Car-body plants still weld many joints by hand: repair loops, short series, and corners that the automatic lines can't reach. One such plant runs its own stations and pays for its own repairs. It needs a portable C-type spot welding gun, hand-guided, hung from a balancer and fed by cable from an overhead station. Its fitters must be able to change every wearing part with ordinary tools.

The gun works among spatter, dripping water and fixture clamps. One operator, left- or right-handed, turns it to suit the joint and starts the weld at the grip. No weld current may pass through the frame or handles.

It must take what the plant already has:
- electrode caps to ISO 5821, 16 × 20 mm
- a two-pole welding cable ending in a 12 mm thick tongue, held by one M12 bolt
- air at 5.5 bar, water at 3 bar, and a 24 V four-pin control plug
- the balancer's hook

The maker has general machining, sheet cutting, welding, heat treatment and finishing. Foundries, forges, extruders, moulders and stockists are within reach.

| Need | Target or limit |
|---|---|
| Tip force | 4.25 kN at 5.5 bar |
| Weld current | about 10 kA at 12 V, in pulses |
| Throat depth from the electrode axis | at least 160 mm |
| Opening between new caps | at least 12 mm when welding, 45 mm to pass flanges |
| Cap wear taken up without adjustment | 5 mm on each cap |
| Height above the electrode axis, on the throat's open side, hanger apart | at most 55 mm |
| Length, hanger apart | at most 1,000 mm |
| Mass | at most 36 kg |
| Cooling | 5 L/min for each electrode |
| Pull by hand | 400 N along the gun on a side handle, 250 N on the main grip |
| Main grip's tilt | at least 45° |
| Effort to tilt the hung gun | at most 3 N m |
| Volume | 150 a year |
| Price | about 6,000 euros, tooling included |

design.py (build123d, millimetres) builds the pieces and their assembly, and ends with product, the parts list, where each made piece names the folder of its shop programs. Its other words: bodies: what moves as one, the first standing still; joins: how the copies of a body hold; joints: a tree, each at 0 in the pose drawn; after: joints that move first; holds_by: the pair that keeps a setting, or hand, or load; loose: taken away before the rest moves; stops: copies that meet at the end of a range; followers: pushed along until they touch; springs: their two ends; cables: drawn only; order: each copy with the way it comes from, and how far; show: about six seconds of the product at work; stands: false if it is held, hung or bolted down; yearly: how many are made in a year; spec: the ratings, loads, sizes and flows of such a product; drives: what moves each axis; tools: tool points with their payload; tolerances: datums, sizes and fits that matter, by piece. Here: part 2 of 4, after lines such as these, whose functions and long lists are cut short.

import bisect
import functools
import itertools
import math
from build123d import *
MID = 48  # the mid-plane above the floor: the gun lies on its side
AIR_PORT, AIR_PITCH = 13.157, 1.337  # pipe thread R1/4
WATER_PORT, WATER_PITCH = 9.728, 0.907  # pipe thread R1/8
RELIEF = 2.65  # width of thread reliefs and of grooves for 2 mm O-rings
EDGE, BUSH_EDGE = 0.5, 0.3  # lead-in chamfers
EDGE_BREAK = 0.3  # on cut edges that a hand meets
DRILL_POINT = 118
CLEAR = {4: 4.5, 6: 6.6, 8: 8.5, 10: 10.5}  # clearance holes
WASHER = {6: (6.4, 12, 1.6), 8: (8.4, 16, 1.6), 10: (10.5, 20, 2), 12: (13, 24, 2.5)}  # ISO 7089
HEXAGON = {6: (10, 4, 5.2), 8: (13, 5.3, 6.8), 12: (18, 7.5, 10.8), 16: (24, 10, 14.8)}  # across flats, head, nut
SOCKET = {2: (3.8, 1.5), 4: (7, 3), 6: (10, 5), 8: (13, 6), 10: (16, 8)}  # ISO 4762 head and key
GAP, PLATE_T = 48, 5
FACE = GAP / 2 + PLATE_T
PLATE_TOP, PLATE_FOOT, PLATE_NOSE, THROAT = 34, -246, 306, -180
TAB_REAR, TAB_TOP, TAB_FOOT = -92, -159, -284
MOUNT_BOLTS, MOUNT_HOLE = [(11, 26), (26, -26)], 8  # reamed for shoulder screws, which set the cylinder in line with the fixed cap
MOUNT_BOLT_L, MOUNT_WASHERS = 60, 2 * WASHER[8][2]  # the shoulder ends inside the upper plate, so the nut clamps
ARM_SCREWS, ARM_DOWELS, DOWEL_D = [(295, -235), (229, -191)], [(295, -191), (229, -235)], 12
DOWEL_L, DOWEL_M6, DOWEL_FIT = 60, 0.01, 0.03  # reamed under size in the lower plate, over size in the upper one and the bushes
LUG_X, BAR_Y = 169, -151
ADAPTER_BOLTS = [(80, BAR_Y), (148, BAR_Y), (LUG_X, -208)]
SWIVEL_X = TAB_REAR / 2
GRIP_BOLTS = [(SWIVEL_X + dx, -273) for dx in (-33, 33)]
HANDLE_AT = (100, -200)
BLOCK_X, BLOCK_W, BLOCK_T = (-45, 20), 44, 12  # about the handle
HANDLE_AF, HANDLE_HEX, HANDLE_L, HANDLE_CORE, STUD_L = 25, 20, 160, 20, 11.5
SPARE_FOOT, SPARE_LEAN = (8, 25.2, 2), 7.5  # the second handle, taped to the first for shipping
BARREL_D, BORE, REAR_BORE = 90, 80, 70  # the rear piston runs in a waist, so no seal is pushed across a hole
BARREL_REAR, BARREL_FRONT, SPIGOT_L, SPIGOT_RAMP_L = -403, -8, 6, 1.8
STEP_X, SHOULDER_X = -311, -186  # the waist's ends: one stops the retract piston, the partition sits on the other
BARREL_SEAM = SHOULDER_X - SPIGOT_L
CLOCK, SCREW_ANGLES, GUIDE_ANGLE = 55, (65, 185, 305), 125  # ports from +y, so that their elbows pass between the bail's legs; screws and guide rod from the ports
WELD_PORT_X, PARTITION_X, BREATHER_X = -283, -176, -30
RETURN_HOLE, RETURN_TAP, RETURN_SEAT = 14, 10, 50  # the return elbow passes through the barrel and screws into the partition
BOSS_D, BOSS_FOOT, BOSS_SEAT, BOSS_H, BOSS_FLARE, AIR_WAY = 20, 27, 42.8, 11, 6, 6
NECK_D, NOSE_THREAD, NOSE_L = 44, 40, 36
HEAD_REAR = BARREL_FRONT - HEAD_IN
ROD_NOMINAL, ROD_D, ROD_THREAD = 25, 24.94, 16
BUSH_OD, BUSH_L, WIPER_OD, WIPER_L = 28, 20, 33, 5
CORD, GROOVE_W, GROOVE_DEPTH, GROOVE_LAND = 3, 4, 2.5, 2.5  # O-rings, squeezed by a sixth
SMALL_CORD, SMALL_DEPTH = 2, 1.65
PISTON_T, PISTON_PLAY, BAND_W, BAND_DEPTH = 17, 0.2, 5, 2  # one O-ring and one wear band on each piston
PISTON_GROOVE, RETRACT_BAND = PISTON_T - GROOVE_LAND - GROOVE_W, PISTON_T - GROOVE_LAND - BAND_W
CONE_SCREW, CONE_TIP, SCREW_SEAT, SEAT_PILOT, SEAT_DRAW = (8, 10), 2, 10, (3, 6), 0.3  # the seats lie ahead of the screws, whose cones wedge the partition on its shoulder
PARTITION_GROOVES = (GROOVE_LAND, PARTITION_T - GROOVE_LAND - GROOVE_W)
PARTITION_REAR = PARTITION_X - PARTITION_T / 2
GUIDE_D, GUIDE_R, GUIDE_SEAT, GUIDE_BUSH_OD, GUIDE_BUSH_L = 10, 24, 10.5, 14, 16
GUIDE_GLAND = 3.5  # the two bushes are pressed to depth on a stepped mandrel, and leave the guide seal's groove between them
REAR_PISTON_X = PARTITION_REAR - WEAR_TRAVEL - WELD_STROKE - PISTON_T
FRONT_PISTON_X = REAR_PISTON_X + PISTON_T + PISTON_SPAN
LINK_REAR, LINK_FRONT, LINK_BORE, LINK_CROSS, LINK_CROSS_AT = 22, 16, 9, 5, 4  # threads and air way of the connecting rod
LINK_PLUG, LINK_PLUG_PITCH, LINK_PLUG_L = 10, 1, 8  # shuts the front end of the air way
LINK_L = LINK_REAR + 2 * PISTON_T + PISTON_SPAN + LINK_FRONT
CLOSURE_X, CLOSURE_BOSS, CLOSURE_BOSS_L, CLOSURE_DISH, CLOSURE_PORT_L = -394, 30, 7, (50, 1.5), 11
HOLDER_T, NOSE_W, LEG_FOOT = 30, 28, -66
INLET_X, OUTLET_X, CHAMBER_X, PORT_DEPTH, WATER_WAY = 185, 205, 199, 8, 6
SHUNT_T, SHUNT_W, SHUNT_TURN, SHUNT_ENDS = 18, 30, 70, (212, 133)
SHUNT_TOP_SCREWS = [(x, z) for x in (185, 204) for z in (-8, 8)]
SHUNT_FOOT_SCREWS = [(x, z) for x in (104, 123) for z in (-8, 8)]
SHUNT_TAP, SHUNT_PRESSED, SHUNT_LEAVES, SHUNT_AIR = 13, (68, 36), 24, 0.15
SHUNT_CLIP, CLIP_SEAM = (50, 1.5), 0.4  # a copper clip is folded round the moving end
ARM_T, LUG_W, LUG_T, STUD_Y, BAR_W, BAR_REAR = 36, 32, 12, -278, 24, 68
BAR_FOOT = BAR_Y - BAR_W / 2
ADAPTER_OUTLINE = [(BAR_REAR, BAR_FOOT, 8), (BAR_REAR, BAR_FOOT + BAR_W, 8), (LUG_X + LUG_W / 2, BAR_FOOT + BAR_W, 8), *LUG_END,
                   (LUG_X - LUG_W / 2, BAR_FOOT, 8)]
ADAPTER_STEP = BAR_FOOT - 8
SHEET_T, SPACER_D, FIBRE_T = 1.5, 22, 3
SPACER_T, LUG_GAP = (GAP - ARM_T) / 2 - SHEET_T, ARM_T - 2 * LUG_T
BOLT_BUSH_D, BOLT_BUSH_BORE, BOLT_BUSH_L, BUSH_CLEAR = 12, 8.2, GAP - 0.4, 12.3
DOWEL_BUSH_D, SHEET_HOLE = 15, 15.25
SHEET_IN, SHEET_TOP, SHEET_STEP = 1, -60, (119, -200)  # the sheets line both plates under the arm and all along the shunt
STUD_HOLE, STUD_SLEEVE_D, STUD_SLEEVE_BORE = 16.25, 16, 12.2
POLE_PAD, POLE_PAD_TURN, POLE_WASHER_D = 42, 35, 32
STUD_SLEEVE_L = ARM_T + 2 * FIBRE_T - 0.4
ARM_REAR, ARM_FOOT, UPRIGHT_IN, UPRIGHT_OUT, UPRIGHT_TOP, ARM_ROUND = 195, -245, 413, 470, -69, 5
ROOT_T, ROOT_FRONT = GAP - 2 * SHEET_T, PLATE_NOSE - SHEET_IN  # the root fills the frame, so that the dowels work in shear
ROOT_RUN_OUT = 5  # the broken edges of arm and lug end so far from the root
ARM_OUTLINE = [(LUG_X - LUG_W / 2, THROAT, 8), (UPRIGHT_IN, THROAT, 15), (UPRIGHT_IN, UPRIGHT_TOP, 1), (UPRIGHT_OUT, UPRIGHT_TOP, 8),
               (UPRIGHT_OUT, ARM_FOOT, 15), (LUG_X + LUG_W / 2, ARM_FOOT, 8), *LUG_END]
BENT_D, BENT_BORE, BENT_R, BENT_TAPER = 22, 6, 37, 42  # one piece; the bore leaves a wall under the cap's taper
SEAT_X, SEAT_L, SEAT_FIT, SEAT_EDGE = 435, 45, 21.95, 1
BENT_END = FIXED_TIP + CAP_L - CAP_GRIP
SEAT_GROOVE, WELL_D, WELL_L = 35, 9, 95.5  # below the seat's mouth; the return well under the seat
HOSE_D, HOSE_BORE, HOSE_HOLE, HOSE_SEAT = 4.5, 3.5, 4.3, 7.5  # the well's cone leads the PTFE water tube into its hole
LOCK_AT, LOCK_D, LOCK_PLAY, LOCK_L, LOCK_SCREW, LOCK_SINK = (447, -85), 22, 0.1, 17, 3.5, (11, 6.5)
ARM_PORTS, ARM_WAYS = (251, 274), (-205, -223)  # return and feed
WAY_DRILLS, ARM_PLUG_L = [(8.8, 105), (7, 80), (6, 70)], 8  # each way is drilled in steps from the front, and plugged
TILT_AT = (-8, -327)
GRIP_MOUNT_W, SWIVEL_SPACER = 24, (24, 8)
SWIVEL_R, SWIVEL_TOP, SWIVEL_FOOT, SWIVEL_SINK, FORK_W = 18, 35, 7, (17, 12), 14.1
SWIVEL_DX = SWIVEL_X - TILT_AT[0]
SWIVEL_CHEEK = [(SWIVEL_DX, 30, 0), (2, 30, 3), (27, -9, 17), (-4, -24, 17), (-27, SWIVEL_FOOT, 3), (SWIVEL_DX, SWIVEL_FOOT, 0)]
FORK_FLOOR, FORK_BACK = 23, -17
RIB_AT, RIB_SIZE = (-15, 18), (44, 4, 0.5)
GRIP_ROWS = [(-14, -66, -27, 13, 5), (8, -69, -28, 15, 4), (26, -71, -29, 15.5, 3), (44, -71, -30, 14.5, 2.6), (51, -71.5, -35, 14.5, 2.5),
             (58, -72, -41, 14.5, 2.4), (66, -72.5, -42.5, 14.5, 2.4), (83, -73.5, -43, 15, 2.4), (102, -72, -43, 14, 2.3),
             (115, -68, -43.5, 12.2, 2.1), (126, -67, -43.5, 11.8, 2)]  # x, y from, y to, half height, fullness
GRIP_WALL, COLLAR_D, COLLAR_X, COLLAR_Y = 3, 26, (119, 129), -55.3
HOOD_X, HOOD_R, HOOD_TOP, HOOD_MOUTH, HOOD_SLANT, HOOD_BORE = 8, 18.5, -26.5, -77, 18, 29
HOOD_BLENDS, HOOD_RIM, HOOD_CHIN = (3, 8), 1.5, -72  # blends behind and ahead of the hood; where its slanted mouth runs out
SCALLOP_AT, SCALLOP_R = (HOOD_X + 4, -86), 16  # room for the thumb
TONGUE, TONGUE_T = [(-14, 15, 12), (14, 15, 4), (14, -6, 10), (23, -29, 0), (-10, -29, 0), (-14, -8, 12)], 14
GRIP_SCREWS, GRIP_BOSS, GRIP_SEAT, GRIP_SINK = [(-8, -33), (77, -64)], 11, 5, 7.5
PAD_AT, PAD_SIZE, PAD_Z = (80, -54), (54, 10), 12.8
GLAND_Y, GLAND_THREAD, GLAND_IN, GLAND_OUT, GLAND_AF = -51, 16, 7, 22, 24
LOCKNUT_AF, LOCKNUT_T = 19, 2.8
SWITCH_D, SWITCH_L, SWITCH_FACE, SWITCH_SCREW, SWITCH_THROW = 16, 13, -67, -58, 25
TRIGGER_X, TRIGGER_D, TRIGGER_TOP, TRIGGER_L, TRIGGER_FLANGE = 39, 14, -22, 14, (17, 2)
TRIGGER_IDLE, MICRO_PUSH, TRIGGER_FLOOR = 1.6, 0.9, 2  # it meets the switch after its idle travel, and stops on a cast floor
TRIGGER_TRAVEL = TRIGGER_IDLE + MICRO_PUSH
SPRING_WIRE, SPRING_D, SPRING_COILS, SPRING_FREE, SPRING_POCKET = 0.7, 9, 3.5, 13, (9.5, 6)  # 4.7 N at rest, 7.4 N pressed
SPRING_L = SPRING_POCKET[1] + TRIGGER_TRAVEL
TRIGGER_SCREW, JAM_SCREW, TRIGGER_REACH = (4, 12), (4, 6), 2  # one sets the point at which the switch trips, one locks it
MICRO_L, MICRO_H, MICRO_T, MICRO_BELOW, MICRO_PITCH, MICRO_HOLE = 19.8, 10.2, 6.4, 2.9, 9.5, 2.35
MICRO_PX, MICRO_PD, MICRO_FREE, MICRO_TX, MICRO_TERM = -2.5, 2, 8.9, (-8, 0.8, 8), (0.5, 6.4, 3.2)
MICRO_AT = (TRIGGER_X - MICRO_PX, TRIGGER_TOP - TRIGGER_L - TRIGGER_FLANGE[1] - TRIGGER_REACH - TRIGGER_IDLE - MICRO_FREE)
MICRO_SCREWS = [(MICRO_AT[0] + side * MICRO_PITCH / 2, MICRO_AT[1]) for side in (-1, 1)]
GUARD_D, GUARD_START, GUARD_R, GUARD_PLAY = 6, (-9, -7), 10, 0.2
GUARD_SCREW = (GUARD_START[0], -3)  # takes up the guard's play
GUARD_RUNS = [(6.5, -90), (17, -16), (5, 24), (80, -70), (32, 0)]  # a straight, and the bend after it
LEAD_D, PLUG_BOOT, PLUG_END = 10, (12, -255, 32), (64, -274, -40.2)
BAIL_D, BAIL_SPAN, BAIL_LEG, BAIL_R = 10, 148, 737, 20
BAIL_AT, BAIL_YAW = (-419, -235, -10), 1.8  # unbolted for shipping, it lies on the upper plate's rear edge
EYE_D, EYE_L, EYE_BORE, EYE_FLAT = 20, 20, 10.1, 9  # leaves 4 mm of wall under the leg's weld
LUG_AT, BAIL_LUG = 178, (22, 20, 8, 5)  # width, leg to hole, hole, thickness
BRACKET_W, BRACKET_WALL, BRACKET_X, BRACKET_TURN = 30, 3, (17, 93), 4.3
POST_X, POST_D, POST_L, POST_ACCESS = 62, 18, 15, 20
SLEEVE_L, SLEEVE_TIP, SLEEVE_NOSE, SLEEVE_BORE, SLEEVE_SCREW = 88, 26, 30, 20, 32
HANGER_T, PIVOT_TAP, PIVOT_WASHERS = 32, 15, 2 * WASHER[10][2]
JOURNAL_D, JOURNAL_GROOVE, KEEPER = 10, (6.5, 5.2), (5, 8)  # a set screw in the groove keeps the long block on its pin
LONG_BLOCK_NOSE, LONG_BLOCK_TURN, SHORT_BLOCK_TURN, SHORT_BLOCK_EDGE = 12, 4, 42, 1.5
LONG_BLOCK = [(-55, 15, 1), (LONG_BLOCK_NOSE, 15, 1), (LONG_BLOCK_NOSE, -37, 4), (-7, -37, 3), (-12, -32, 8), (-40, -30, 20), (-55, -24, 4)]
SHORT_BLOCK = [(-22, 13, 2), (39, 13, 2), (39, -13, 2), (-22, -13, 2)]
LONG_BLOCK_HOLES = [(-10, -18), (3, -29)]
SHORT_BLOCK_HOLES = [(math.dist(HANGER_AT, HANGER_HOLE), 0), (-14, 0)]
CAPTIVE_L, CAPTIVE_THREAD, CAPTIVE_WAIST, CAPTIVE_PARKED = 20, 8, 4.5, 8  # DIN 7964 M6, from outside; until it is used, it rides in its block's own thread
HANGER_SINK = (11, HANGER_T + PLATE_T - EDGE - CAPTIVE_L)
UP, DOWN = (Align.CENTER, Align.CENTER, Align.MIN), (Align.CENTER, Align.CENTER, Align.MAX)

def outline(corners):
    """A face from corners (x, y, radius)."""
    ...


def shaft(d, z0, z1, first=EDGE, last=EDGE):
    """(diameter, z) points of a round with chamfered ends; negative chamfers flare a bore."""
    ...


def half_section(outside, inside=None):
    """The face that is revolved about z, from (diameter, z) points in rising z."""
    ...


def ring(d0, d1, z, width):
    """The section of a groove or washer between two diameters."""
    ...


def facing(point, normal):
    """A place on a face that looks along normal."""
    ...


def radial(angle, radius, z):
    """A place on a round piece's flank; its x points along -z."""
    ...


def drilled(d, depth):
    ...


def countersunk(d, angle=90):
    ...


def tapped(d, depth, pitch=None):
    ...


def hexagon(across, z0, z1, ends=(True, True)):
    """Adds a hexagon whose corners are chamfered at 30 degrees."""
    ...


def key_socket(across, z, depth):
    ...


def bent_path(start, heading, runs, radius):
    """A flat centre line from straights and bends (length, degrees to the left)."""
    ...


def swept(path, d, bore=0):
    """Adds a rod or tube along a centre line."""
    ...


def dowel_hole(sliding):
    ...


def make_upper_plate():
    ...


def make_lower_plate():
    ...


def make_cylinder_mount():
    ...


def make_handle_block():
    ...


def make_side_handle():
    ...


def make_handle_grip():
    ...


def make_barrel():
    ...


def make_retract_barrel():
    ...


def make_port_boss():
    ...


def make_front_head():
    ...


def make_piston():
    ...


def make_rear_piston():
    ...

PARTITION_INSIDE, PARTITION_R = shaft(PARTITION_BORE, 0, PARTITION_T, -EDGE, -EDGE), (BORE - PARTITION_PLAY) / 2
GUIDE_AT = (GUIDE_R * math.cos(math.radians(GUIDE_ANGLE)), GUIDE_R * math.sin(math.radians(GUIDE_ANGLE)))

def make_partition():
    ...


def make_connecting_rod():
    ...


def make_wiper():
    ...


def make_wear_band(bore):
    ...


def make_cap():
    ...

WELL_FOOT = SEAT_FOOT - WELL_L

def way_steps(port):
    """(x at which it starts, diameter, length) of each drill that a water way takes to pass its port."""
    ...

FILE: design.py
def make_arm():
    with BuildPart() as arm:
        extrude(outline(ARM_OUTLINE), amount=ARM_T / 2, both=True)
        with Locations((ARM_REAR, 0, LUG_T - ARM_T / 2)):  # its tail is the terminal's lower lug
            Box(ARM_REAR, -2 * STUD_Y + 2 * LUG_W, ARM_T, align=(Align.MAX, Align.CENTER, Align.MIN), mode=Mode.SUBTRACT)
        with Locations((ARM_REAR, ARM_FOOT, 0)):
            Box(ROOT_FRONT - ARM_REAR, THROAT - ARM_FOOT, ROOT_T, align=(Align.MIN, Align.MIN, Align.CENTER))
        square, rims = arm.part, arm.faces().filter_by(Plane.XY).edges()
        step_feet = [e for e in rims if round(e.center().X, 3) in (ARM_REAR, ROOT_FRONT) and abs(e.center().Z) < ROOT_T / 2 - EDGE]
        chamfer(rims - step_feet, EDGE_BREAK)
        with BuildPart():  # the run-outs stay square
            add(square)
            with Locations(((ARM_REAR + ROOT_FRONT) / 2, 0, 0)):
                Box(ROOT_FRONT - ARM_REAR + 2 * ROOT_RUN_OUT, -2 * STUD_Y, ARM_T, mode=Mode.INTERSECT)
        with BuildSketch(Plane.XZ):  # the upright's outer edges are rounded
            with Locations((UPRIGHT_OUT, 0)):
                Rectangle(2 * ARM_ROUND, ARM_T + 2)
                RectangleRounded(4 * ARM_ROUND, ARM_T, ARM_ROUND, align=(Align.MAX, Align.CENTER), mode=Mode.SUBTRACT)
        extrude(amount=-ARM_FOOT + 1, mode=Mode.SUBTRACT)
        for d, places in ((DOWEL_BUSH_D, ARM_DOWELS), (BUSH_CLEAR, ARM_SCREWS + ADAPTER_BOLTS[2:]), (STUD_HOLE, [(LUG_X, STUD_Y)]), (LOCK_D, [LOCK_AT])):
            with Locations(*[(x, y, ROOT_T / 2) for x, y in places]):
                drilled(d, ROOT_T)
        with Locations(*[facing((*LOCK_AT, side * ARM_T / 2), (0, 0, side)) for side in (-1, 1)]):
            countersunk(LOCK_D + 2 * EDGE)
        with Locations(facing((SEAT_X, UPRIGHT_TOP, 0), (0, 1, 0))):
            drilled(BENT_D, SEAT_L)
            countersunk(BENT_D + 2 * SEAT_EDGE)
            drilled(WELL_D, SEAT_L + WELL_L)
        with Locations(facing((SEAT_X, WELL_FOOT, 0), (0, 1, 0))):
            countersunk(WELL_D, DRILL_POINT)
            drilled(HOSE_HOLE, HOSE_SEAT)
            drilled(HOSE_BORE, WELL_FOOT - ARM_WAYS[1])
        with Locations(facing((SEAT_X, UPRIGHT_TOP - SEAT_GROOVE, 0), (0, 1, 0))):
            drilled(BENT_D + 2 * SMALL_DEPTH, RELIEF)
        for port, y in zip(ARM_PORTS, ARM_WAYS):
            with Locations(facing((UPRIGHT_OUT, y, 0), (1, 0, 0))):
                drilled(WATER_PORT, ARM_PLUG_L + 3)
            for x, d, length in way_steps(port):
                with Locations(facing((x, y, 0), (1, 0, 0))):
                    drilled(d, length)
                    with Locations((0, 0, -length)):
                        countersunk(d, DRILL_POINT)
            with Locations(facing((port, ARM_FOOT, 0), (0, -1, 0))):
                tapped(WATER_PORT, PORT_DEPTH, WATER_PITCH)
                drilled(WATER_WAY, y - ARM_FOOT)
    return arm.part


LOCK_OUTSIDE = shaft(LOCK_D - LOCK_PLAY, 0, LOCK_L, 0, EDGE)
SADDLE_AT = (SEAT_X - LOCK_AT[0], LOCK_L - ARM_T / 2)  # the shank's axis, from a lock half's inner face


def lock_half(threaded):
    with BuildPart() as lock:
        revolve(half_section(LOCK_OUTSIDE), Axis.Z)
        with Locations(Location((SADDLE_AT[0], 0, SADDLE_AT[1]), (90, 0, 0))):
            Cylinder(SEAT_FIT / 2, 2 * LOCK_D, mode=Mode.SUBTRACT)
        with Locations((LOCK_SCREW, 0, LOCK_L)):
            drilled(6 if threaded else CLEAR[6], LOCK_L)
            if not threaded:
                drilled(*LOCK_SINK)
    return lock.part


def make_lock_nut():
    return lock_half(True)


def make_lock_sleeve():
    return lock_half(False)


def make_shunt_adapter():
    with BuildPart() as adapter:
        extrude(outline(ADAPTER_OUTLINE), amount=ARM_T / 2, both=True)
        with Locations((LUG_X, ADAPTER_STEP, ARM_T / 2 - LUG_T)):  # its strap is the terminal's upper lug
            Box(2 * LUG_W, -STUD_Y, ARM_T, align=(Align.CENTER, Align.MAX, Align.MAX), mode=Mode.SUBTRACT)
        for d, places in ((BUSH_CLEAR, ADAPTER_BOLTS), (STUD_HOLE, [(LUG_X, STUD_Y)])):
            with Locations(*[(x, y, ARM_T / 2) for x, y in places]):
                drilled(d, ARM_T)
        with Locations(*[facing((x, BAR_FOOT, z), (0, -1, 0)) for x, z in SHUNT_FOOT_SCREWS]):
            tapped(6, SHUNT_TAP)
    return adapter.part


SHUNT_LEGS = (LEG_FOOT - SHUNT_T / 2, BAR_FOOT - SHUNT_T / 2)


def make_shunt():
    radius, middle, pitch = (SHUNT_LEGS[0] - SHUNT_LEGS[1]) / 2, sum(SHUNT_LEGS) / 2, SHUNT_T / SHUNT_LEAVES

    def band(inner, outer, short):
        edges, ends = [], []
        for r in (inner, outer):
            top, foot = (SHUNT_TURN, middle + r), (SHUNT_TURN, middle - r)
            ends.append([(SHUNT_ENDS[0] - short[0], middle + r), (SHUNT_ENDS[1] - short[1], middle - r)])
            edges += [Edge.make_line(ends[-1][0], top), Edge.make_three_point_arc(top, (SHUNT_TURN - r, middle), foot), Edge.make_line(foot, ends[-1][1])]
        return Face(Wire(edges + [Edge.make_line(a, b) for a, b in zip(*ends)]))

    inside = radius - SHUNT_T / 2
    gaps = [band(inside + k * pitch - SHUNT_AIR / 2, inside + k * pitch + SHUNT_AIR / 2, SHUNT_PRESSED).outer_wire() for k in range(1, SHUNT_LEAVES)]
    with BuildPart() as shunt:
        extrude(Face(band(inside, inside + SHUNT_T, (0, 0)).outer_wire(), gaps), amount=SHUNT_W / 2, both=True)
        with BuildSketch(Plane.XY.offset(SHUNT_W / 2), Plane.XY.offset(CLIP_SEAM - SHUNT_W / 2)):
            with Locations((SHUNT_ENDS[0] - SHUNT_CLIP[0], SHUNT_LEGS[0])):
                for inset, mode in ((SHUNT_CLIP[1], Mode.ADD), (SHUNT_CLIP[1] + CLIP_SEAM, Mode.SUBTRACT)):
                    Rectangle(SHUNT_CLIP[0] - inset, SHUNT_T - 2 * inset, align=(Align.MIN, Align.CENTER), mode=mode)
        extrude(amount=-CLIP_SEAM, mode=Mode.SUBTRACT)
        for y, screws in ((LEG_FOOT, SHUNT_TOP_SCREWS), (BAR_FOOT, SHUNT_FOOT_SCREWS)):
            with Locations(*[facing((x, y, z), (0, 1, 0)) for x, z in screws]):
                drilled(CLEAR[6], SHUNT_T)
    return shunt.part


def make_washer(bore, d, thickness):
    with BuildPart() as washer:
        revolve(ring(bore, d, 0, thickness), Axis.Z)
    return washer.part


def make_bush(bore, d, length, edge=BUSH_EDGE, mouth=0):
    with BuildPart() as bush:
        revolve(half_section(shaft(d, 0, length, edge, edge), shaft(bore, 0, length, -mouth, -mouth)), Axis.Z)
    return bush.part


SHEET_SLOPE = 2 * PLATE_TOP - 2 * SHEET_IN  # x + y along its slanted edge
SHEET_OUTLINE = [(SHEET_IN, SHEET_STEP[1], 4), (SHEET_IN, SHEET_TOP, 4), (SHEET_SLOPE - SHEET_TOP, SHEET_TOP, 4), (SHEET_SLOPE - THROAT + SHEET_IN, THROAT - SHEET_IN, 40),
                 (ROOT_FRONT, THROAT - SHEET_IN, 4), (ROOT_FRONT, ARM_FOOT, 4), (SHEET_STEP[0], ARM_FOOT, 4), (*SHEET_STEP, 6)]
SHEET_HOLES = [(BUSH_CLEAR, ARM_SCREWS + ADAPTER_BOLTS), (SHEET_HOLE, ARM_DOWELS)]
PAD_OUTLINE = [(i * POLE_PAD / 2, j * POLE_PAD / 2, 1) for i, j in ((1, 1), (-1, 1), (-1, -1), (1, -1))]


def make_arm_insulator():
    with BuildPart() as sheet:
        extrude(outline(SHEET_OUTLINE), amount=SHEET_T)
        for d, places in SHEET_HOLES:
            with Locations(*[(x, y, SHEET_T) for x, y in places]):
                drilled(d, SHEET_T)
    return sheet.part


def make_pole_insulator():  # keeps the lugs apart until the welding cable's two-pole tongue takes its place
    with BuildPart() as pad:
        extrude(outline(PAD_OUTLINE), amount=LUG_GAP)
        Cylinder(STUD_HOLE / 2, 2 * ARM_T, mode=Mode.SUBTRACT)
    return pad.part


def make_insulating_spacer():
    return make_washer(BUSH_CLEAR, SPACER_D, SPACER_T)


def make_lug_spacer():
    return make_washer(BUSH_CLEAR, SPACER_D, LUG_GAP)


def make_insulating_washer():
    return make_washer(CLEAR[8], SPACER_D, FIBRE_T)


def make_pole_washer():
    return make_washer(STUD_HOLE, POLE_WASHER_D, FIBRE_T)


def make_bolt_bush():
    return make_bush(BOLT_BUSH_BORE, BOLT_BUSH_D, BOLT_BUSH_L)


def make_dowel_bush():
    return make_bush(dowel_hole(True), DOWEL_BUSH_D - DOWEL_FIT, BOLT_BUSH_L)


def make_stud_sleeve():
    return make_bush(STUD_SLEEVE_BORE, STUD_SLEEVE_D, STUD_SLEEVE_L)


# ---------------------------------------------------------------- grip

GRIP_MOUNT_OUTLINE = [(SWIVEL_X, 0, 10), (SWIVEL_X, GRIP_MOUNT_W, 10), (-SWIVEL_X, GRIP_MOUNT_W, 10), (-SWIVEL_X, 0, 10)]
GRIP_MOUNT_HOLES = [(x - SWIVEL_X, y - TAB_FOOT) for x, y in GRIP_BOLTS]


def make_grip_mount():
    with BuildPart() as mount:
        extrude(outline(GRIP_MOUNT_OUTLINE), amount=GAP / 2, both=True)
        with Locations(*[(x, y, GAP / 2) for x, y in GRIP_MOUNT_HOLES]):
            drilled(CLEAR[8], GAP)
        with Locations(facing((0, 0, 0), (0, -1, 0))):
            drilled(10, GRIP_MOUNT_W)
    return mount.part


def make_swivel_spacer():
    return make_bush(CLEAR[10], *SWIVEL_SPACER, EDGE)


@functools.cache
def swivel_casting():
    """As cast: a barrel about the swivel screw, and a solid cheek."""
    with BuildPart() as cheek:
        extrude(outline(SWIVEL_CHEEK), amount=SWIVEL_R, both=True)
        fillet([e for e in cheek.edges() if abs(abs(e.center().Z) - SWIVEL_R) < 0.01 and e.center().X > SWIVEL_DX + 0.01], 2)
    with BuildPart() as casting:
        with Locations(facing((SWIVEL_DX, SWIVEL_TOP, 0), (0, 1, 0))):
            Cylinder(SWIVEL_R, SWIVEL_TOP - SWIVEL_FOOT, align=DOWN)
        fillet(casting.edges().filter_by(GeomType.CIRCLE), 2)
        add(cheek.part)
        with BuildSketch():
            with Locations(RIB_AT):
                SlotOverall(*RIB_SIZE[:2])
        extrude(amount=SWIVEL_R + RIB_SIZE[2], both=True)
    return casting.part


def make_swivel():
    with BuildPart() as swivel:
        add(swivel_casting())
        with BuildSketch(Plane.XZ.offset(-FORK_FLOOR)):
            with Locations((FORK_BACK + 30, 0)):
                SlotCenterToCenter(60, FORK_W)
        extrude(amount=60, mode=Mode.SUBTRACT)
        Cylinder(CLEAR[8] / 2, 4 * SWIVEL_R, mode=Mode.SUBTRACT)
        with Locations(facing((SWIVEL_DX, SWIVEL_FOOT, 0), (0, -1, 0))):
            drilled(*SWIVEL_SINK)
            drilled(CLEAR[10], SWIVEL_TOP - SWIVEL_FOOT)
    return swivel.part


def grip_row(x):
    """The grip's section at x, on curves through the rows that never overshoot them."""
    rates = [[(v - u) / (b[0] - a[0]) for u, v in zip(a, b)] for a, b in zip(GRIP_ROWS, GRIP_ROWS[1:])]
    slopes = [rates[0], *([2 * p * q / (p + q) if p * q > 0 else 0 for p, q in zip(a, b)] for a, b in zip(rates, rates[1:])), rates[-1]]
    k = max(i for i, row in enumerate(GRIP_ROWS[:-1]) if row[0] <= x + 1e-9)
    h = GRIP_ROWS[k + 1][0] - GRIP_ROWS[k][0]
    t = (x - GRIP_ROWS[k][0]) / h
    return [(1 + 2 * t) * (1 - t) ** 2 * a + t * (1 - t) ** 2 * h * p + t * t * (3 - 2 * t) * b + t * t * (t - 1) * h * q
            for a, b, p, q in zip(GRIP_ROWS[k], GRIP_ROWS[k + 1], slopes[k], slopes[k + 1])]


def grip_loft(wall):
    """The skin of the grip's upper half, or with a wall the room inside it, which reaches past the parting."""
    first, last, floor, sections = GRIP_ROWS[0][0] + wall, GRIP_ROWS[-1][0] - wall, -1 if wall else 0, []
    for k in range(25):
        x, y0, y1, high, fullness = grip_row(first + (last - first) * k / 24)
        bulge = lambda v: math.copysign(abs(round(v, 9)) ** (2 / fullness), v)
        fine = [Vector(x, (y0 + y1) / 2 + ((y1 - y0) / 2 - wall) * bulge(math.cos(t)), floor + (high - wall - floor) * bulge(math.sin(t)))
                for t in (math.pi * j / 400 for j in range(401))]
        run = [0, *itertools.accumulate((b - a).length for a, b in zip(fine, fine[1:]))]
        spots = [(bisect.bisect(run, along := run[-1] * j / 12) - 1, along) for j in range(1, 12)]
        points = [fine[0], *(fine[i] + (fine[i + 1] - fine[i]) * ((along - run[i]) / (run[i + 1] - run[i])) for i, along in spots), fine[-1]]
        crown = Edge.make_spline(points, [Vector(0, 0, sign * run[-1] / 12) for sign in (1, -1)], parameters=list(range(13)), scale=False)
        sections.append(Wire([crown, Edge.make_line(points[-1], points[0])]))
    return Solid.make_loft(sections)


@functools.cache
def grip_skin():
    """The upper half as one solid: handle, switch hood and tongue."""
    handle, slope, far = grip_loft(0), math.tan(math.radians(HOOD_SLANT)), 1.8 * HOOD_R
    mouth = [(HOOD_X - far, HOOD_MOUTH - far * slope, 0), (HOOD_X + (HOOD_CHIN - HOOD_MOUTH) / slope, HOOD_CHIN, 0), (HOOD_X + far, HOOD_CHIN, 0),
             (HOOD_X + far, HOOD_MOUTH - far, 0), (HOOD_X - far, HOOD_MOUTH - far, 0)]
    with BuildPart() as collar:
        revolve(half_section(shaft(COLLAR_D, *COLLAR_X, 0.7, 1)), Axis.Z, 180)
    with BuildPart() as skin:
        add(handle)
        with BuildSketch(Plane.XZ):
            with Locations((HOOD_X, 0)):
                Circle(HOOD_R)
            split(bisect_by=Plane.XZ, keep=Keep.BOTTOM)
        extrude(amount=HOOD_R - HOOD_MOUTH)
        for pick, radius in zip((min, max), HOOD_BLENDS):
            creases = [e for e in skin.edges().filter_by(GeomType.BSPLINE) if abs((e @ 0.5).X - HOOD_X) < HOOD_R and (e @ 0.5).Z > HOOD_R / 2]
            fillet(pick(creases, key=lambda e: (e @ 0.5).X), radius)
        split(bisect_by=Plane.XZ.offset(-HOOD_TOP))
        fillet([e for e in skin.faces().sort_by(Axis.Y)[-1].edges() if (e @ 0.5).Z > 0.1], HOOD_RIM)
        extrude(outline(mouth), amount=2 * HOOD_R, both=True, mode=Mode.SUBTRACT)
        with Locations(SCALLOP_AT):
            Cylinder(SCALLOP_R, 4 * HOOD_R, mode=Mode.SUBTRACT)
        add(Plane(origin=(0, COLLAR_Y, 0), x_dir=(0, 1, 0), z_dir=(1, 0, 0)).location * collar.part)
        extrude(outline(TONGUE), amount=TONGUE_T / 2)
        with BuildSketch(Plane.XY.offset(PAD_Z)):  # a flat on the flank
            with Locations(PAD_AT):
                RectangleRounded(*PAD_SIZE, 3)
        extrude(amount=5, mode=Mode.SUBTRACT)
    return skin.part


@functools.cache
def grip_room(lower):
    """All that the core forms: the room round the bosses, and the seats of gland, switches and guard"""
    inner, flange_y = grip_loft(GRIP_WALL), TRIGGER_TOP - TRIGGER_L
    with BuildPart() as room:
        add(inner)
        with Locations(*GRIP_SCREWS):
            Cylinder(GRIP_BOSS / 2, 60, mode=Mode.SUBTRACT)
        with Locations(GRIP_SCREWS[1]):
            Box(GRIP_BOSS, GRIP_BOSS, 60, align=(Align.CENTER, Align.MAX, Align.CENTER), mode=Mode.SUBTRACT)
        with Locations((HOOD_X, SWITCH_FACE + SWITCH_L - 1, 0)):
            Box(SWITCH_D + 5, 30, 60, align=(Align.CENTER, Align.MAX, Align.CENTER), mode=Mode.SUBTRACT)
        with Locations((TRIGGER_X, flange_y - TRIGGER_FLANGE[1] - TRIGGER_TRAVEL - TRIGGER_FLOOR, 0)):
            Box(TRIGGER_FLANGE[0] + 5, 20, 60, align=(Align.CENTER, Align.MIN, Align.CENTER), mode=Mode.SUBTRACT)
        with Locations((*PAD_AT, PAD_Z - GRIP_WALL + 0.5)):
            Box(PAD_SIZE[0] + 2 * GRIP_WALL, 40, 10, align=UP, mode=Mode.SUBTRACT)
        if lower:
            with Locations((*MICRO_AT, MICRO_T / 2)):
                Box(MICRO_L - 2, 6, 20, align=UP, mode=Mode.SUBTRACT)
        for point, normal, d, depth in (((GRIP_ROWS[0][0] - 2, GLAND_Y, 0), (-1, 0, 0), GLAND_THREAD + 0.3, GLAND_IN + 3),
                                        ((HOOD_X, SWITCH_FACE, 0), (0, -1, 0), SWITCH_D + 0.2, SWITCH_L + 1),
                                        ((HOOD_X, SWITCH_FACE, 0), (0, 1, 0), HOOD_BORE, 20),
                                        ((TRIGGER_X, TRIGGER_TOP, 0), (0, 1, 0), TRIGGER_D + 0.5, TRIGGER_L + 1),
                                        ((TRIGGER_X, flange_y, 0), (0, 1, 0), TRIGGER_SCREW[0] + 1, TRIGGER_FLANGE[1] + TRIGGER_TRAVEL + TRIGGER_FLOOR + 1),
                                        ((TRIGGER_X, flange_y, 0), (0, 1, 0), TRIGGER_FLANGE[0] + 0.8, TRIGGER_FLANGE[1] + TRIGGER_TRAVEL)):
            with Locations(facing(point, normal)):
                Cylinder(d / 2, depth, align=DOWN)
        with BuildSketch(Plane.YZ.offset(GRIP_ROWS[0][0] + GRIP_WALL)):  # keeps the gland's nut from turning
            with Locations((GLAND_Y, 0)):
                RegularPolygon(LOCKNUT_AF / 2 + 0.3, 6, major_radius=False)
        extrude(amount=LOCKNUT_T + 1)
        swept(bent_path(GUARD_START, (0, 1), [GUARD_RUNS[0], (GUARD_RUNS[1][0], 0)], GUARD_R), GUARD_D + GUARD_PLAY)  # the guard's hooked end lies in it
    return room.part


@functools.cache
def grip_casting(lower):
    skin, room = grip_skin(), grip_room(lower)
    with BuildPart() as casting:
        add(skin)
        add(room, mode=Mode.SUBTRACT)
        if lower:
            mirror(about=Plane.XY, mode=Mode.REPLACE)
    return casting.part


def make_upper_grip():
    casting = grip_casting(False)
    with BuildPart() as half:
        add(casting)
        Cylinder(CLEAR[8] / 2, 40, mode=Mode.SUBTRACT)
        with Locations(*GRIP_SCREWS):
            Cylinder(CLEAR[4] / 2, 40, mode=Mode.SUBTRACT)
        with Locations(*[(x, y, GRIP_SEAT) for x, y in GRIP_SCREWS]):
            Cylinder(GRIP_SINK / 2, 20, align=UP, mode=Mode.SUBTRACT)
        with Locations((HOOD_X, SWITCH_SCREW)):
            Cylinder(2, 40, mode=Mode.SUBTRACT)
        with Locations((*GUARD_SCREW, TONGUE_T / 2)):
            drilled(3, TONGUE_T / 2)
    return half.part


def make_lower_grip():
    casting = grip_casting(True)
    with BuildPart() as half:
        add(casting)
        Cylinder(CLEAR[8] / 2, 40, mode=Mode.SUBTRACT)
        with Locations(*GRIP_SCREWS):
            drilled(4, 20)
        with Locations(*[(x, y, -MICRO_T / 2) for x, y in MICRO_SCREWS]):
            tapped(2, 5)
    return half.part


TRIGGER_END = TRIGGER_FLANGE[1] + TRIGGER_L
TRIGGER_OUTSIDE = shaft(TRIGGER_FLANGE[0], 0, TRIGGER_FLANGE[1], 0, 0) + shaft(TRIGGER_D, TRIGGER_FLANGE[1], TRIGGER_END, 0, 1)


def make_trigger():
    with BuildPart() as trigger:
        revolve(half_section(TRIGGER_OUTSIDE, shaft(TRIGGER_SCREW[0], 0, TRIGGER_END, 0, 0)), Axis.Z)
        with Locations(facing((0, 0, 0), (0, 0, -1))):
            drilled(*SPRING_POCKET)
    return trigger.part


def make_trigger_spring():
    return make_washer(SPRING_D - 2 * SPRING_WIRE, SPRING_D, SPRING_L)


def make_guard():
    with BuildPart() as guard:
        swept(bent_path(GUARD_START, (0, 1), GUARD_RUNS, GUARD_R), GUARD_D)
        chamfer(guard.faces().filter_by(GeomType.PLANE).edges(), EDGE)
    return guard.part


def make_micro_case():
    top = MICRO_H - MICRO_BELOW
    with BuildPart() as case:
        with Locations((0, top - MICRO_H / 2, MICRO_T / 2)):
            Box(MICRO_L, MICRO_H, MICRO_T)
        chamfer(case.edges().filter_by(Axis.Z), 0.4)
        with Locations((-MICRO_PITCH / 2, 0, MICRO_T), (MICRO_PITCH / 2, 0, MICRO_T)):
            drilled(MICRO_HOLE, MICRO_T)
        with Locations(facing((MICRO_PX, top, MICRO_T / 2), (0, 1, 0))):
            drilled(MICRO_PD + 0.1, 2.2)
    return case.part


def make_micro_plunger():
    with BuildPart() as plunger:
        with Locations(facing((MICRO_PX, MICRO_FREE, MICRO_T / 2), (0, 1, 0))):
            Cylinder(MICRO_PD / 2, MICRO_FREE - MICRO_H + MICRO_BELOW + 1.2, align=DOWN)
        fillet(plunger.edges().group_by(Axis.Y)[-1], MICRO_PD / 5)
    return plunger.part


def make_micro_terminals():
    with BuildPart() as tabs:
        with Locations(*[(x, -MICRO_BELOW - MICRO_TERM[1] / 2, MICRO_T / 2) for x in MICRO_TX]):
            Box(*MICRO_TERM)
    return tabs.part


SWITCH_PIVOT, SWITCH_TAGS = -2, (-3, 3)


def make_switch_body():
    """The face is z = 0; the paddle rocks about y."""
    with BuildPart() as body:
        Cylinder(SWITCH_D / 2, SWITCH_L, align=DOWN)
        Cylinder(SWITCH_D / 2 + 2, 1.5, align=UP)
        with Locations((0, 0, SWITCH_PIVOT + 2)):
            Box(8.6, 6.2, 10.4, mode=Mode.SUBTRACT)
        with Locations(facing((0, 0, SWITCH_PIVOT), (0, 1, 0))):
            Cylinder(1.05, 9, mode=Mode.SUBTRACT)
        with Locations(*[(x, 0, -SWITCH_L) for x in SWITCH_TAGS]):
            Box(0.8, 2.8, 4, align=DOWN)
    return body.part


def make_switch_paddle():
    with BuildPart() as paddle:
        with Locations(facing((0, 0, SWITCH_PIVOT), (0, 1, 0))):
            Cylinder(2.8, 6)
            Cylinder(1, 8.8)
        extrude(Plane.XZ * outline([(-1.5, -2, 0), (2, -2, 0), (3.5, 5, 0), (-1, 5, 0)]), amount=3, both=True)
        extrude(Plane.XZ * outline([(-3, 4, 1), (12.5, 4, 1), (13, 14, 3), (-3, 10, 2)]), amount=4.5, both=True)
    return paddle.part


def make_gland():
    with BuildPart() as gland:
        hexagon(GLAND_AF - 2, 0, 5)
        hexagon(GLAND_AF, 7, 16)
        revolve(half_section(shaft(GLAND_THREAD, -GLAND_IN, 16, 0.8, 0) + shaft(GLAND_AF - 0.5, 16, GLAND_OUT, 0, 1.5)), Axis.Z)
        Cylinder(LEAD_D / 2, 3 * GLAND_OUT, mode=Mode.SUBTRACT)
    return gland.part

def make_gland_nut():
    with BuildPart() as nut:
        hexagon(LOCKNUT_AF, 0, LOCKNUT_T, (False, False))
        Cylinder(GLAND_THREAD / 2, 3 * LOCKNUT_T, mode=Mode.SUBTRACT)
    return nut.part


PLUG_L, PLUG_WELL = round((Vector(PLUG_END) - Vector(PLUG_BOOT)).length), 44


def make_plug():
    """MS3106 plug with cable clamp and rubber boot; z runs from the boot to the contacts."""
    with BuildPart() as plug:
        revolve(half_section([(13, 0), (14, 34), (21, 34), (21, 44), (24, 45), (24, 58), (22, 58), (22, 60), (27, 61), (27, 66), (25.5, 67),
                              (25.5, 70), (27, 71), (27, PLUG_L - 1), (25, PLUG_L)]), Axis.Z)
        with Locations((0, 0, 38)):
            Box(28, 8, 7)
            with Locations((-11, 0, 0), (11, 0, 0)):  # the clamp's two screws
                Cylinder(1.5, 18, rotation=(90, 0, 0))
                with Locations((0, 5, 0)):
                    Cylinder(2.7, 2, rotation=(90, 0, 0))
        with Locations((0, 0, PLUG_L)):
            drilled(21, 8)
        with Locations((0, 0, PLUG_L - 8)):
            with PolarLocations(4.5, 4):
                Cylinder(0.8, 6, align=UP)
        Cylinder(LEAD_D / 2, PLUG_WELL, align=UP, mode=Mode.SUBTRACT)
    return plug.part


# ---------------------------------------------------------------- bail

BAIL_CUT = BAIL_R * math.tan(math.radians(22.5))
BAIL_SLOPE = BAIL_SPAN / math.sqrt(2) - BAIL_CUT - BAIL_R
BAIL_RUNS = [(BAIL_LEG - EYE_FLAT - BAIL_CUT, 45), (BAIL_SLOPE, 90), (BAIL_SLOPE, 45), (BAIL_LEG - EYE_FLAT - BAIL_CUT, 0)]


def make_bail():
    with BuildPart() as bail:
        swept(bent_path((EYE_FLAT, 0), (1, 0), BAIL_RUNS, BAIL_R), BAIL_D)
    return bail.part


def flat_for_leg():
    with Locations((EYE_FLAT, 0, 0)):
        Box(EYE_D, EYE_D, 3 * EYE_L, align=(Align.MIN, Align.CENTER, Align.CENTER), mode=Mode.SUBTRACT)


def make_near_eye():  # its bore is drilled to size after welding
    with BuildPart() as eye:
        add(make_bush(EYE_BORE, EYE_D, EYE_L))
        flat_for_leg()
    return eye.part


PIVOT_L = EYE_L + PIVOT_WASHERS + HANGER_T - EDGE
PIVOT_OUTSIDE = shaft(EYE_D, 0, EYE_L, BUSH_EDGE, 0) + shaft(JOURNAL_D, EYE_L, PIVOT_L, 0, EDGE)
PIVOT_GROOVE_AT = EYE_L + PIVOT_WASHERS + (HANGER_T - JOURNAL_GROOVE[1]) / 2


def make_pivot_pin():
    with BuildPart() as pin:
        revolve(half_section(PIVOT_OUTSIDE), Axis.Z)
        revolve(ring(JOURNAL_GROOVE[0], JOURNAL_D + 1, PIVOT_GROOVE_AT, JOURNAL_GROOVE[1]), Axis.Z, mode=Mode.SUBTRACT)
        flat_for_leg()
    return pin.part


LUG_OUTLINE = [(-BAIL_LUG[0] / 2 - 3, BAIL_D / 2, 0), (-BAIL_LUG[0] / 2, BAIL_D / 2 + 4, 4), (-BAIL_LUG[0] / 2, BAIL_LUG[1] + BAIL_LUG[0] / 2 - 1, BAIL_LUG[0] / 2),
               (BAIL_LUG[0] / 2, BAIL_LUG[1] + BAIL_LUG[0] / 2 - 1, BAIL_LUG[0] / 2), (BAIL_LUG[0] / 2, BAIL_D / 2 + 4, 4), (BAIL_LUG[0] / 2 + 3, BAIL_D / 2, 0)]


def make_bail_lug():
    with BuildPart() as lug:
        extrude(outline(LUG_OUTLINE), amount=BAIL_LUG[3] / 2, both=True)
        with Locations((0, BAIL_LUG[1])):
            Cylinder(BAIL_LUG[2] / 2, BAIL_LUG[3], mode=Mode.SUBTRACT)
    return lug.part


BRACKET_L, BRACKET_CORNER = BRACKET_X[1] - BRACKET_X[0], 3


def make_bracket():
    with BuildPart() as bracket:
        with BuildSketch(Plane.YZ):
            RectangleRounded(BRACKET_W, BRACKET_W, BRACKET_CORNER)
            Rectangle(BRACKET_W - 2 * BRACKET_WALL, BRACKET_W - 2 * BRACKET_WALL, mode=Mode.SUBTRACT)
        extrude(amount=BRACKET_L)
        with Locations((POST_X - BRACKET_X[0], 0, BRACKET_W / 2)):
            drilled(CLEAR[8], BRACKET_WALL)
        with Locations(facing((POST_X - BRACKET_X[0], 0, -BRACKET_W / 2), (0, 0, -1))):  # for the nut's socket
            drilled(POST_ACCESS, BRACKET_WALL)
    return bracket.part


SLEEVE_OUTSIDE = [(BRACKET_W, 0), (BRACKET_W, SLEEVE_L - SLEEVE_NOSE), (SLEEVE_TIP, SLEEVE_L - 1), (SLEEVE_TIP - 2, SLEEVE_L)]


def make_bail_sleeve():
    with BuildPart() as sleeve:
        revolve(half_section(SLEEVE_OUTSIDE, shaft(SLEEVE_BORE, 0, SLEEVE_L, 0, -EDGE)), Axis.Z)
        with Locations(radial(0, BRACKET_W / 2, SLEEVE_L - SLEEVE_SCREW)):
            drilled(6, BRACKET_W / 2)
    return sleeve.part


def make_post_spacer():
    return make_bush(CLEAR[8], POST_D, POST_L, 2 * EDGE)


def hanger_screw_holes(holes):
    """z = 0 faces the eye; the face at z = HANGER_T bolts to a side plate. Tightened, a screw's thread is clear of the block's."""
    with Locations(*[facing((x, y, 0), (0, 0, -1)) for x, y in holes]):
        drilled(*HANGER_SINK)
        drilled(6, HANGER_T)
    with Locations(*[(x, y, HANGER_T) for x, y in holes]):
        drilled(CLEAR[6], CAPTIVE_THREAD)


def make_long_block():
    with BuildPart() as block:
        extrude(outline(LONG_BLOCK), amount=HANGER_T)
        chamfer(block.faces().filter_by(Plane.XY).edges(), EDGE_BREAK)
        hanger_screw_holes(LONG_BLOCK_HOLES)
        with Locations((0, 0, HANGER_T)):
            drilled(EYE_BORE, HANGER_T)
        with Locations(facing((LONG_BLOCK_NOSE, 0, HANGER_T / 2), (1, 0, 0))):
            drilled(KEEPER[0], LONG_BLOCK_NOSE)
    return block.part


def make_short_block():
    with BuildPart() as block:
        extrude(outline(SHORT_BLOCK), amount=HANGER_T)
        chamfer(block.edges().group_by(Axis.Z)[-1], SHORT_BLOCK_EDGE)
        hanger_screw_holes(SHORT_BLOCK_HOLES)
        with Locations(facing((0, 0, 0), (0, 0, -1))):
            tapped(8, PIVOT_TAP)
    return block.part


def make_cable_tie(span, d, tail, lean):
    """Drawn tight round a bundle in the xy plane, from the origin to x = span; the tail stands up from the head."""
    with BuildPart() as tie:
        with BuildSketch():
            with Locations((span / 2, 0)):
                RectangleRounded(span + d + 2, d + 2, d / 2 + 0.99)
                RectangleRounded(span + d, d, d / 2 - 0.01, mode=Mode.SUBTRACT)
        extrude(amount=1.8, both=True)
        with Locations((span, d / 2 + 2.8, 0)):
            Box(6.4, 4.6, 6.2)
            with Locations(Rotation(*lean)):
                Box(1.2, tail, 3.6, align=(Align.CENTER, Align.MIN, Align.CENTER))
    return tie.part


# ---------------------------------------------------------------- standard parts

def make_cap_screw(d, length):  # ISO 4762
    head, key = SOCKET[d]
    with BuildPart() as screw:
        revolve(half_section(shaft(d, -length, 0, min(0.6, 0.12 * d), 0) + shaft(head, 0, d, 0, d / 10)), Axis.Z)
        key_socket(key, d, 0.55 * d)
    return screw.part


def make_hex_bolt(d, length):  # ISO 4017
    with BuildPart() as bolt:
        hexagon(HEXAGON[d][0], 0, HEXAGON[d][1])
        revolve(half_section(shaft(d, -length, 0, 0.6, 0)), Axis.Z)
    return bolt.part


def make_nut(d):  # ISO 4032
    with BuildPart() as nut:
        hexagon(HEXAGON[d][0], 0, HEXAGON[d][2])
        Cylinder(d / 2, 3 * d, mode=Mode.SUBTRACT)
    return nut.part


def make_locking_nut(d):  # ISO 10511, with a nylon insert
    across, _, high = HEXAGON[d]
    with BuildPart() as nut:
        hexagon(across, 0, high)
        revolve(half_section([(0.94 * across, high), (0.8 * across, high + 0.3 * d)]), Axis.Z)
        Cylinder(d / 2, 3 * d, mode=Mode.SUBTRACT)
    return nut.part


SUNK_HEAD = 17.92


def make_sunk_screw(length):  # ISO 10642 M8
    with BuildPart() as screw:
        revolve(half_section(shaft(8, -length, (8 - SUNK_HEAD) / 2, 0.8, 0) + [(SUNK_HEAD, 0)]), Axis.Z)
        key_socket(5, 0, 3.5)
    return screw.part


def make_set_screw(d, length):  # ISO 4026
    with BuildPart() as screw:
        revolve(half_section(shaft(d, -length, 0, min(0.6, 0.12 * d), 0)), Axis.Z)
        key_socket(d / 2, 0, 0.39 * length)
    return screw.part


def make_cone_screw(d, length):  # ISO 4027
    with BuildPart() as screw:
        revolve(half_section([(CONE_TIP, -length), (d, (d - CONE_TIP) / 2 - length), (d, 0)]), Axis.Z)
        key_socket(d / 2, 0, 0.39 * length)
    return screw.part


def make_captive_screw():  # DIN 7964, M6
    head, key = SOCKET[6]
    waist = CAPTIVE_THREAD - CAPTIVE_L
    with BuildPart() as screw:
        revolve(half_section(shaft(6, -CAPTIVE_L, waist, 0.6, 0) + shaft(CAPTIVE_WAIST, waist, 0, 0, 0) + shaft(head, 0, 6, 0, 0.6)), Axis.Z)
        key_socket(key, 6, 3.3)
    return screw.part


SHOULDER_SCREW = {8: (6, 11, 4.58, 2.6, 13, 5.5, 4), 10: (8, 13, 6.25, 2.8, 16, 7, 5)}  # ISO 7379: thread, neck and head, each with its length; key


def make_shoulder_screw(d, length):
    size, screwed, neck, neck_l, head, high, key = SHOULDER_SCREW[d]
    with BuildPart() as screw:
        revolve(half_section([*shaft(size, -screwed, -neck_l, 0.6, 0), *shaft(neck, -neck_l, 0, 0, 0), *shaft(d, 0, length, 0, 0), *shaft(head, length, length + high, 0, 0.8)]), Axis.Z)
        key_socket(key, length + high, 0.6 * high)
    return screw.part


def make_pin(d, length):
    with BuildPart() as pin:
        revolve(half_section(shaft(d, 0, length, d / 10, d / 10)), Axis.Z)
    return pin.part


def make_o_ring(bore, cord):
    with BuildPart() as seal:
        Torus((bore + cord) / 2, cord / 2)
    return seal.part


AIR_FITTING = dict(thread=AIR_PORT, screwed=12, body=14, high=18, axis=11, nipple=12.7, length=16, way=AIR_WAY + 1)
RETURN_FITTING = dict(AIR_FITTING, screwed=18)
WATER_FITTING = dict(thread=WATER_PORT, screwed=10, body=12, high=17, axis=11, nipple=11, length=14, way=WATER_WAY)
UNION_HEX = 6


def flare(size, z):
    """A 37 degree flare nipple, SAE J514."""
    d, end = size["nipple"], z + size["length"]
    return half_section([(d - 2, z), (d - 2, z + 2), (d, z + 3), (d, end - 4), (d - 1.5, end - 3.5), (d - 1.5, end - 2), (size["way"] + 0.6, end)])


def make_union(size):
    with BuildPart() as union:
        hexagon(size["body"] + 1, 0, UNION_HEX)
        revolve(half_section(shaft(size["thread"], -size["screwed"], 0, EDGE, 0)), Axis.Z)
        revolve(flare(size, UNION_HEX), Axis.Z)
        Cylinder(size["way"] / 2, 60, mode=Mode.SUBTRACT)
    return union.part


def make_elbow(size):
    with BuildPart() as elbow:
        Box(size["body"], size["body"], size["high"], align=UP)
        chamfer(elbow.edges().group_by(Axis.Z)[-1], 1.5)
        revolve(half_section(shaft(size["thread"], -size["screwed"], 0, EDGE, 0)), Axis.Z)
        revolve(Location((0, 0, size["axis"]), (0, 90, 0)) * flare(size, size["body"] / 2), Axis((0, 0, size["axis"]), (1, 0, 0)))
        with Locations((0, 0, size["axis"] + size["way"] / 2 + 0.5)):
            drilled(size["way"] + 0.5, 40)
        with Locations(facing((0, 0, size["axis"]), (-1, 0, 0))):
            drilled(size["way"], 40)
    return elbow.part


def make_breather():
    with BuildPart() as breather:
        hexagon(12, 0, 4)
        revolve(half_section(shaft(WATER_PORT, -7, 0, EDGE, 0)), Axis.Z)
        Cylinder(2.5, 20, mode=Mode.SUBTRACT)
    return breather.part


def make_port_cap():
    """z = 0 is the end of the nipple."""
    with BuildPart() as cap:
        revolve(half_section([(16.5, -11), (16.5, -10), (14.5, -10), (12.5, 0.5), (11.5, 1)]), Axis.Z)
        drilled(WATER_FITTING["nipple"], 11)
    return cap.part


# ---------------------------------------------------------------- places

def at(x, y, z=0, turn=0):
    return Location((x, y, MID + z), (0, 0, turn))


def below(x, y, z):
    """Upside down, at z under the mid-plane."""
    return Location((x, y, MID - z), (180, 0, 0))


def toward(x, y, z, normal):
    return facing((x, y, MID + z), normal)


def axial(x, angle=0, way=1):
    """On the cylinder's axis; the piece's x lies at angle from the ports."""
    turn = math.radians(CLOCK + angle)
    return Plane(origin=(x, 0, MID), x_dir=(0, math.cos(turn), math.sin(turn)), z_dir=(way, 0, 0)).location


def on_barrel(x, angle, radius):
    return axial(x) * radial(angle, radius, 0)


def point(place, x=0, y=0, z=0):
    return [round(v, 3) for v in (place * Location((x, y, z))).position]


def way(place, x=0, y=0, z=1):
    return [round(v, 5) for v in (place * Location((x, y, z))).position - place.position]


BAIL_RUN, BAIL_RISE = (TAB_REAR - BAIL_AT[0]) / math.cos(math.radians(BAIL_YAW)), FACE - BAIL_AT[2]
BAIL_PITCH = math.degrees(math.atan2(BAIL_RISE, BAIL_RUN) + math.asin(BAIL_D / 2 / math.hypot(BAIL_RUN, BAIL_RISE)))
BAIL = at(*BAIL_AT, BAIL_YAW) * Rotation(0, -BAIL_PITCH, 0)
NEAR_PIVOT = BAIL * Location((0, 0, 0), (-90, 0, 0))  # z points inward, to the blocks
FAR_PIVOT = BAIL * Location((0, BAIL_SPAN, 0), (90, 0, 0))
SHORT_HANGER = NEAR_PIVOT * Location((0, 0, EYE_L / 2 + WASHER[10][2]), (0, 0, -SHORT_BLOCK_TURN))
LONG_HANGER = FAR_PIVOT * Location((0, 0, EYE_L / 2 + PIVOT_WASHERS), (0, 0, LONG_BLOCK_TURN))
BRACKET = BAIL * Location((BRACKET_X[1], BAIL_SPAN + BAIL_D / 2, 0), (0, 0, -BRACKET_TURN)) * Location((-BRACKET_L, BRACKET_W / 2, 0))
SLEEVE = BRACKET * Plane(origin=(0, 0, 0), x_dir=(0, -0.8, 0.6), z_dir=(-1, 0, 0)).location
POST = BRACKET * Location((POST_X - BRACKET_X[0], 0, 0))
GRIP = at(*TILT_AT)
SWIVEL_SEAT, SPRING_WASHER = toward(SWIVEL_X, TILT_AT[1] + SWIVEL_FOOT + SWIVEL_SINK[1], 0, (0, -1, 0)), (10.2, 16, 2.5)
TRIGGER = GRIP * Location((TRIGGER_X, TRIGGER_TOP - TRIGGER_END, 0), (-90, 0, 0))
MICRO = GRIP * Location((*MICRO_AT, -MICRO_T / 2))
SWITCH = GRIP * Location((HOOD_X, SWITCH_FACE, 0), (90, 0, 0))
HANDLE = at(*HANDLE_AT, FACE + BLOCK_T)
SPARE = HANDLE * Location(SPARE_FOOT, (0, 180 - SPARE_LEAN, 0)) * Location((0, 0, -HANDLE_L))
BENT = Plane(origin=(BENT_END, 0, MID), x_dir=(0, -1, 0), z_dir=(-1, 0, 0)).location
PLUG = toward(*PLUG_BOOT, Vector(PLUG_END) - Vector(PLUG_BOOT))
GUIDE = axial(0) * Location((*GUIDE_AT, 0))
AIR_ELBOWS = [on_barrel(WELD_PORT_X, 0, BOSS_SEAT + BOSS_H + 3), on_barrel(PARTITION_X, 0, RETURN_SEAT)]
CONE_SCREW_R = PARTITION_R - SCREW_SEAT / 2 + SEAT_DRAW + CONE_TIP / 2 + CONE_SCREW[1]
FRONT_PISTON, REAR_PISTON, RETRACT_PISTON = axial(FRONT_PISTON_X + PISTON_T, GUIDE_ANGLE, -1), axial(REAR_PISTON_X, GUIDE_ANGLE), axial(STEP_X - PISTON_T)
AIR_UNION = axial(CLOSURE_X - CLOSURE_BOSS_L - 3, 0, -1)
INLET = at(INLET_X, 0, HOLDER_T / 2 + 4, -90)
UNIONS = [at(OUTLET_X, 0, HOLDER_T / 2 + 2), *[toward(x, ARM_FOOT - 4, 0, (0, -1, 0)) for x in ARM_PORTS]]
NIPPLES = [INLET * Location((WATER_FITTING["body"] / 2 + WATER_FITTING["length"], 0, WATER_FITTING["axis"]), (0, 90, 0)),
           *[place * Location((0, 0, UNION_HEX + WATER_FITTING["length"])) for place in UNIONS]]
THROUGH_BOLTS = ADAPTER_BOLTS + GRIP_BOLTS
T6, T8, T10, T12 = (WASHER[d][2] for d in (6, 8, 10, 12))
POLE_FACE, BIG_WASHER = ARM_T / 2 + FIBRE_T, (13, 30, 2.5)
TIE_ALONG = 340
LEAD_TIE = BAIL * Plane(origin=(TIE_ALONG, 0, 0), x_dir=(0, 1, 0.3), z_dir=(1, 0, 0)).location
GLAND = GRIP * Location((GRIP_ROWS[0][0], GLAND_Y, 0), (0, -90, 0))

if __name__ == "__main__":
    handle, handle_grip, cap, block, captive_screw = make_side_handle(), make_handle_grip(), make_cap(), make_handle_block(), make_captive_screw()
    seal_65, seal_75, seal_16 = make_o_ring(REAR_BORE - 2 * GROOVE_DEPTH, CORD), make_o_ring(BORE - 2 * GROOVE_DEPTH, CORD), make_o_ring(16.5, SMALL_CORD)
    washer_6, washer_8, washer_10, washer_12 = (make_washer(*WASHER[d]) for d in (6, 8, 10, 12))
    nut_6, locking_nut, band, sheet = make_nut(6), make_locking_nut(8), make_wear_band(BORE), make_arm_insulator()
    spacer, fibre, bush, pole_washer = make_insulating_spacer(), make_insulating_washer(), make_bolt_bush(), make_pole_washer()
    rod_bush, guide_bush = make_bush(ROD_NOMINAL, BUSH_OD, BUSH_L, EDGE, BUSH_EDGE), make_bush(GUIDE_D, GUIDE_BUSH_OD, GUIDE_BUSH_L, EDGE, BUSH_EDGE)
    shunt_screw, block_bolt, adapter_bolt, mount_screw = make_cap_screw(6, 30), make_hex_bolt(8, 18), make_hex_bolt(8, 80), make_cap_screw(8, 80)
    port_cap, union = make_port_cap(), make_union(WATER_FITTING)
    assembly = Compound(children=[
        at(0, 0, -FACE) * make_lower_plate(),  # Lower plate-1
        at(0, 0, GAP / 2) * make_upper_plate(),  # Upper plate-1
        at(0, 0) * make_cylinder_mount(),  # Cylinder mount-1
        *[below(x, y, FACE + MOUNT_WASHERS - MOUNT_BOLT_L) * make_shoulder_screw(MOUNT_HOLE, MOUNT_BOLT_L) for x, y in MOUNT_BOLTS],  # Mount bolt
        *[at(x, y, FACE + T6) * nut_6 for x, y in MOUNT_BOLTS],  # Nut M6
        axial(BARREL_SEAM) * make_barrel(),  # Barrel-1
        axial(BARREL_REAR) * make_retract_barrel(),  # Retract barrel-1
        on_barrel(WELD_PORT_X, 0, BOSS_SEAT) * make_port_boss(),  # Port boss-1
        axial(HEAD_REAR) * make_front_head(),  # Front head-1
        *[axial(x) * rod_bush for x in (HEAD_REAR + 1, NOSE_L - WIPER_L - BUSH_L - 1)],  # Rod bush
        axial(NOSE_L - WIPER_L) * make_wiper(),  # Wiper-1
        axial(PARTITION_REAR) * make_partition(),  # Partition-1
        *[on_barrel(PARTITION_X, angle, CONE_SCREW_R) * make_cone_screw(*CONE_SCREW) for angle in SCREW_ANGLES],  # Partition screw
        *[GUIDE * Location((0, 0, x)) * guide_bush for x in (PARTITION_X - GUIDE_GLAND / 2 - GUIDE_BUSH_L, PARTITION_X + GUIDE_GLAND / 2)],  # Guide bush
        GUIDE * Location((0, 0, PARTITION_X)) * make_o_ring(9.5, 2.5),  # Guide seal-1
        axial(PARTITION_X) * make_o_ring(24.5, CORD),  # Rod seal-1
        *[place * Pos(Z=z + GROOVE_W / 2) * seal_75 for place, z in ((FRONT_PISTON, PISTON_GROOVE), (axial(PARTITION_REAR), PARTITION_GROOVES[1]))],  # Piston seal
        *[place * Pos(Z=z + GROOVE_W / 2) * seal_65 for place, z in ((REAR_PISTON, PISTON_GROOVE), (axial(PARTITION_REAR), PARTITION_GROOVES[0]))],  # Rear seal
        FRONT_PISTON * make_piston(),  # Piston-1
        REAR_PISTON * make_rear_piston(),  # Rear piston-1
        *[place * Pos(Z=z) * band for place, z in ((FRONT_PISTON, GROOVE_LAND), (RETRACT_PISTON, RETRACT_BAND))],  # Wear band
        REAR_PISTON * Pos(Z=GROOVE_LAND) * make_wear_band(REAR_BORE),  # Rear wear band-1
        *[axial(x + PISTON_T / 2) * seal_16 for x in (FRONT_PISTON_X, REAR_PISTON_X)],  # Hub seal
        axial(REAR_PISTON_X - LINK_REAR) * make_connecting_rod(),  # Connecting rod-1
        axial(REAR_PISTON_X - LINK_REAR + LINK_L) * make_set_screw(LINK_PLUG, LINK_PLUG_L),  # Air way plug-1
        axial(REAR_PISTON_X, 0, -1) * make_locking_nut(ROD_THREAD),  # Piston nut-1
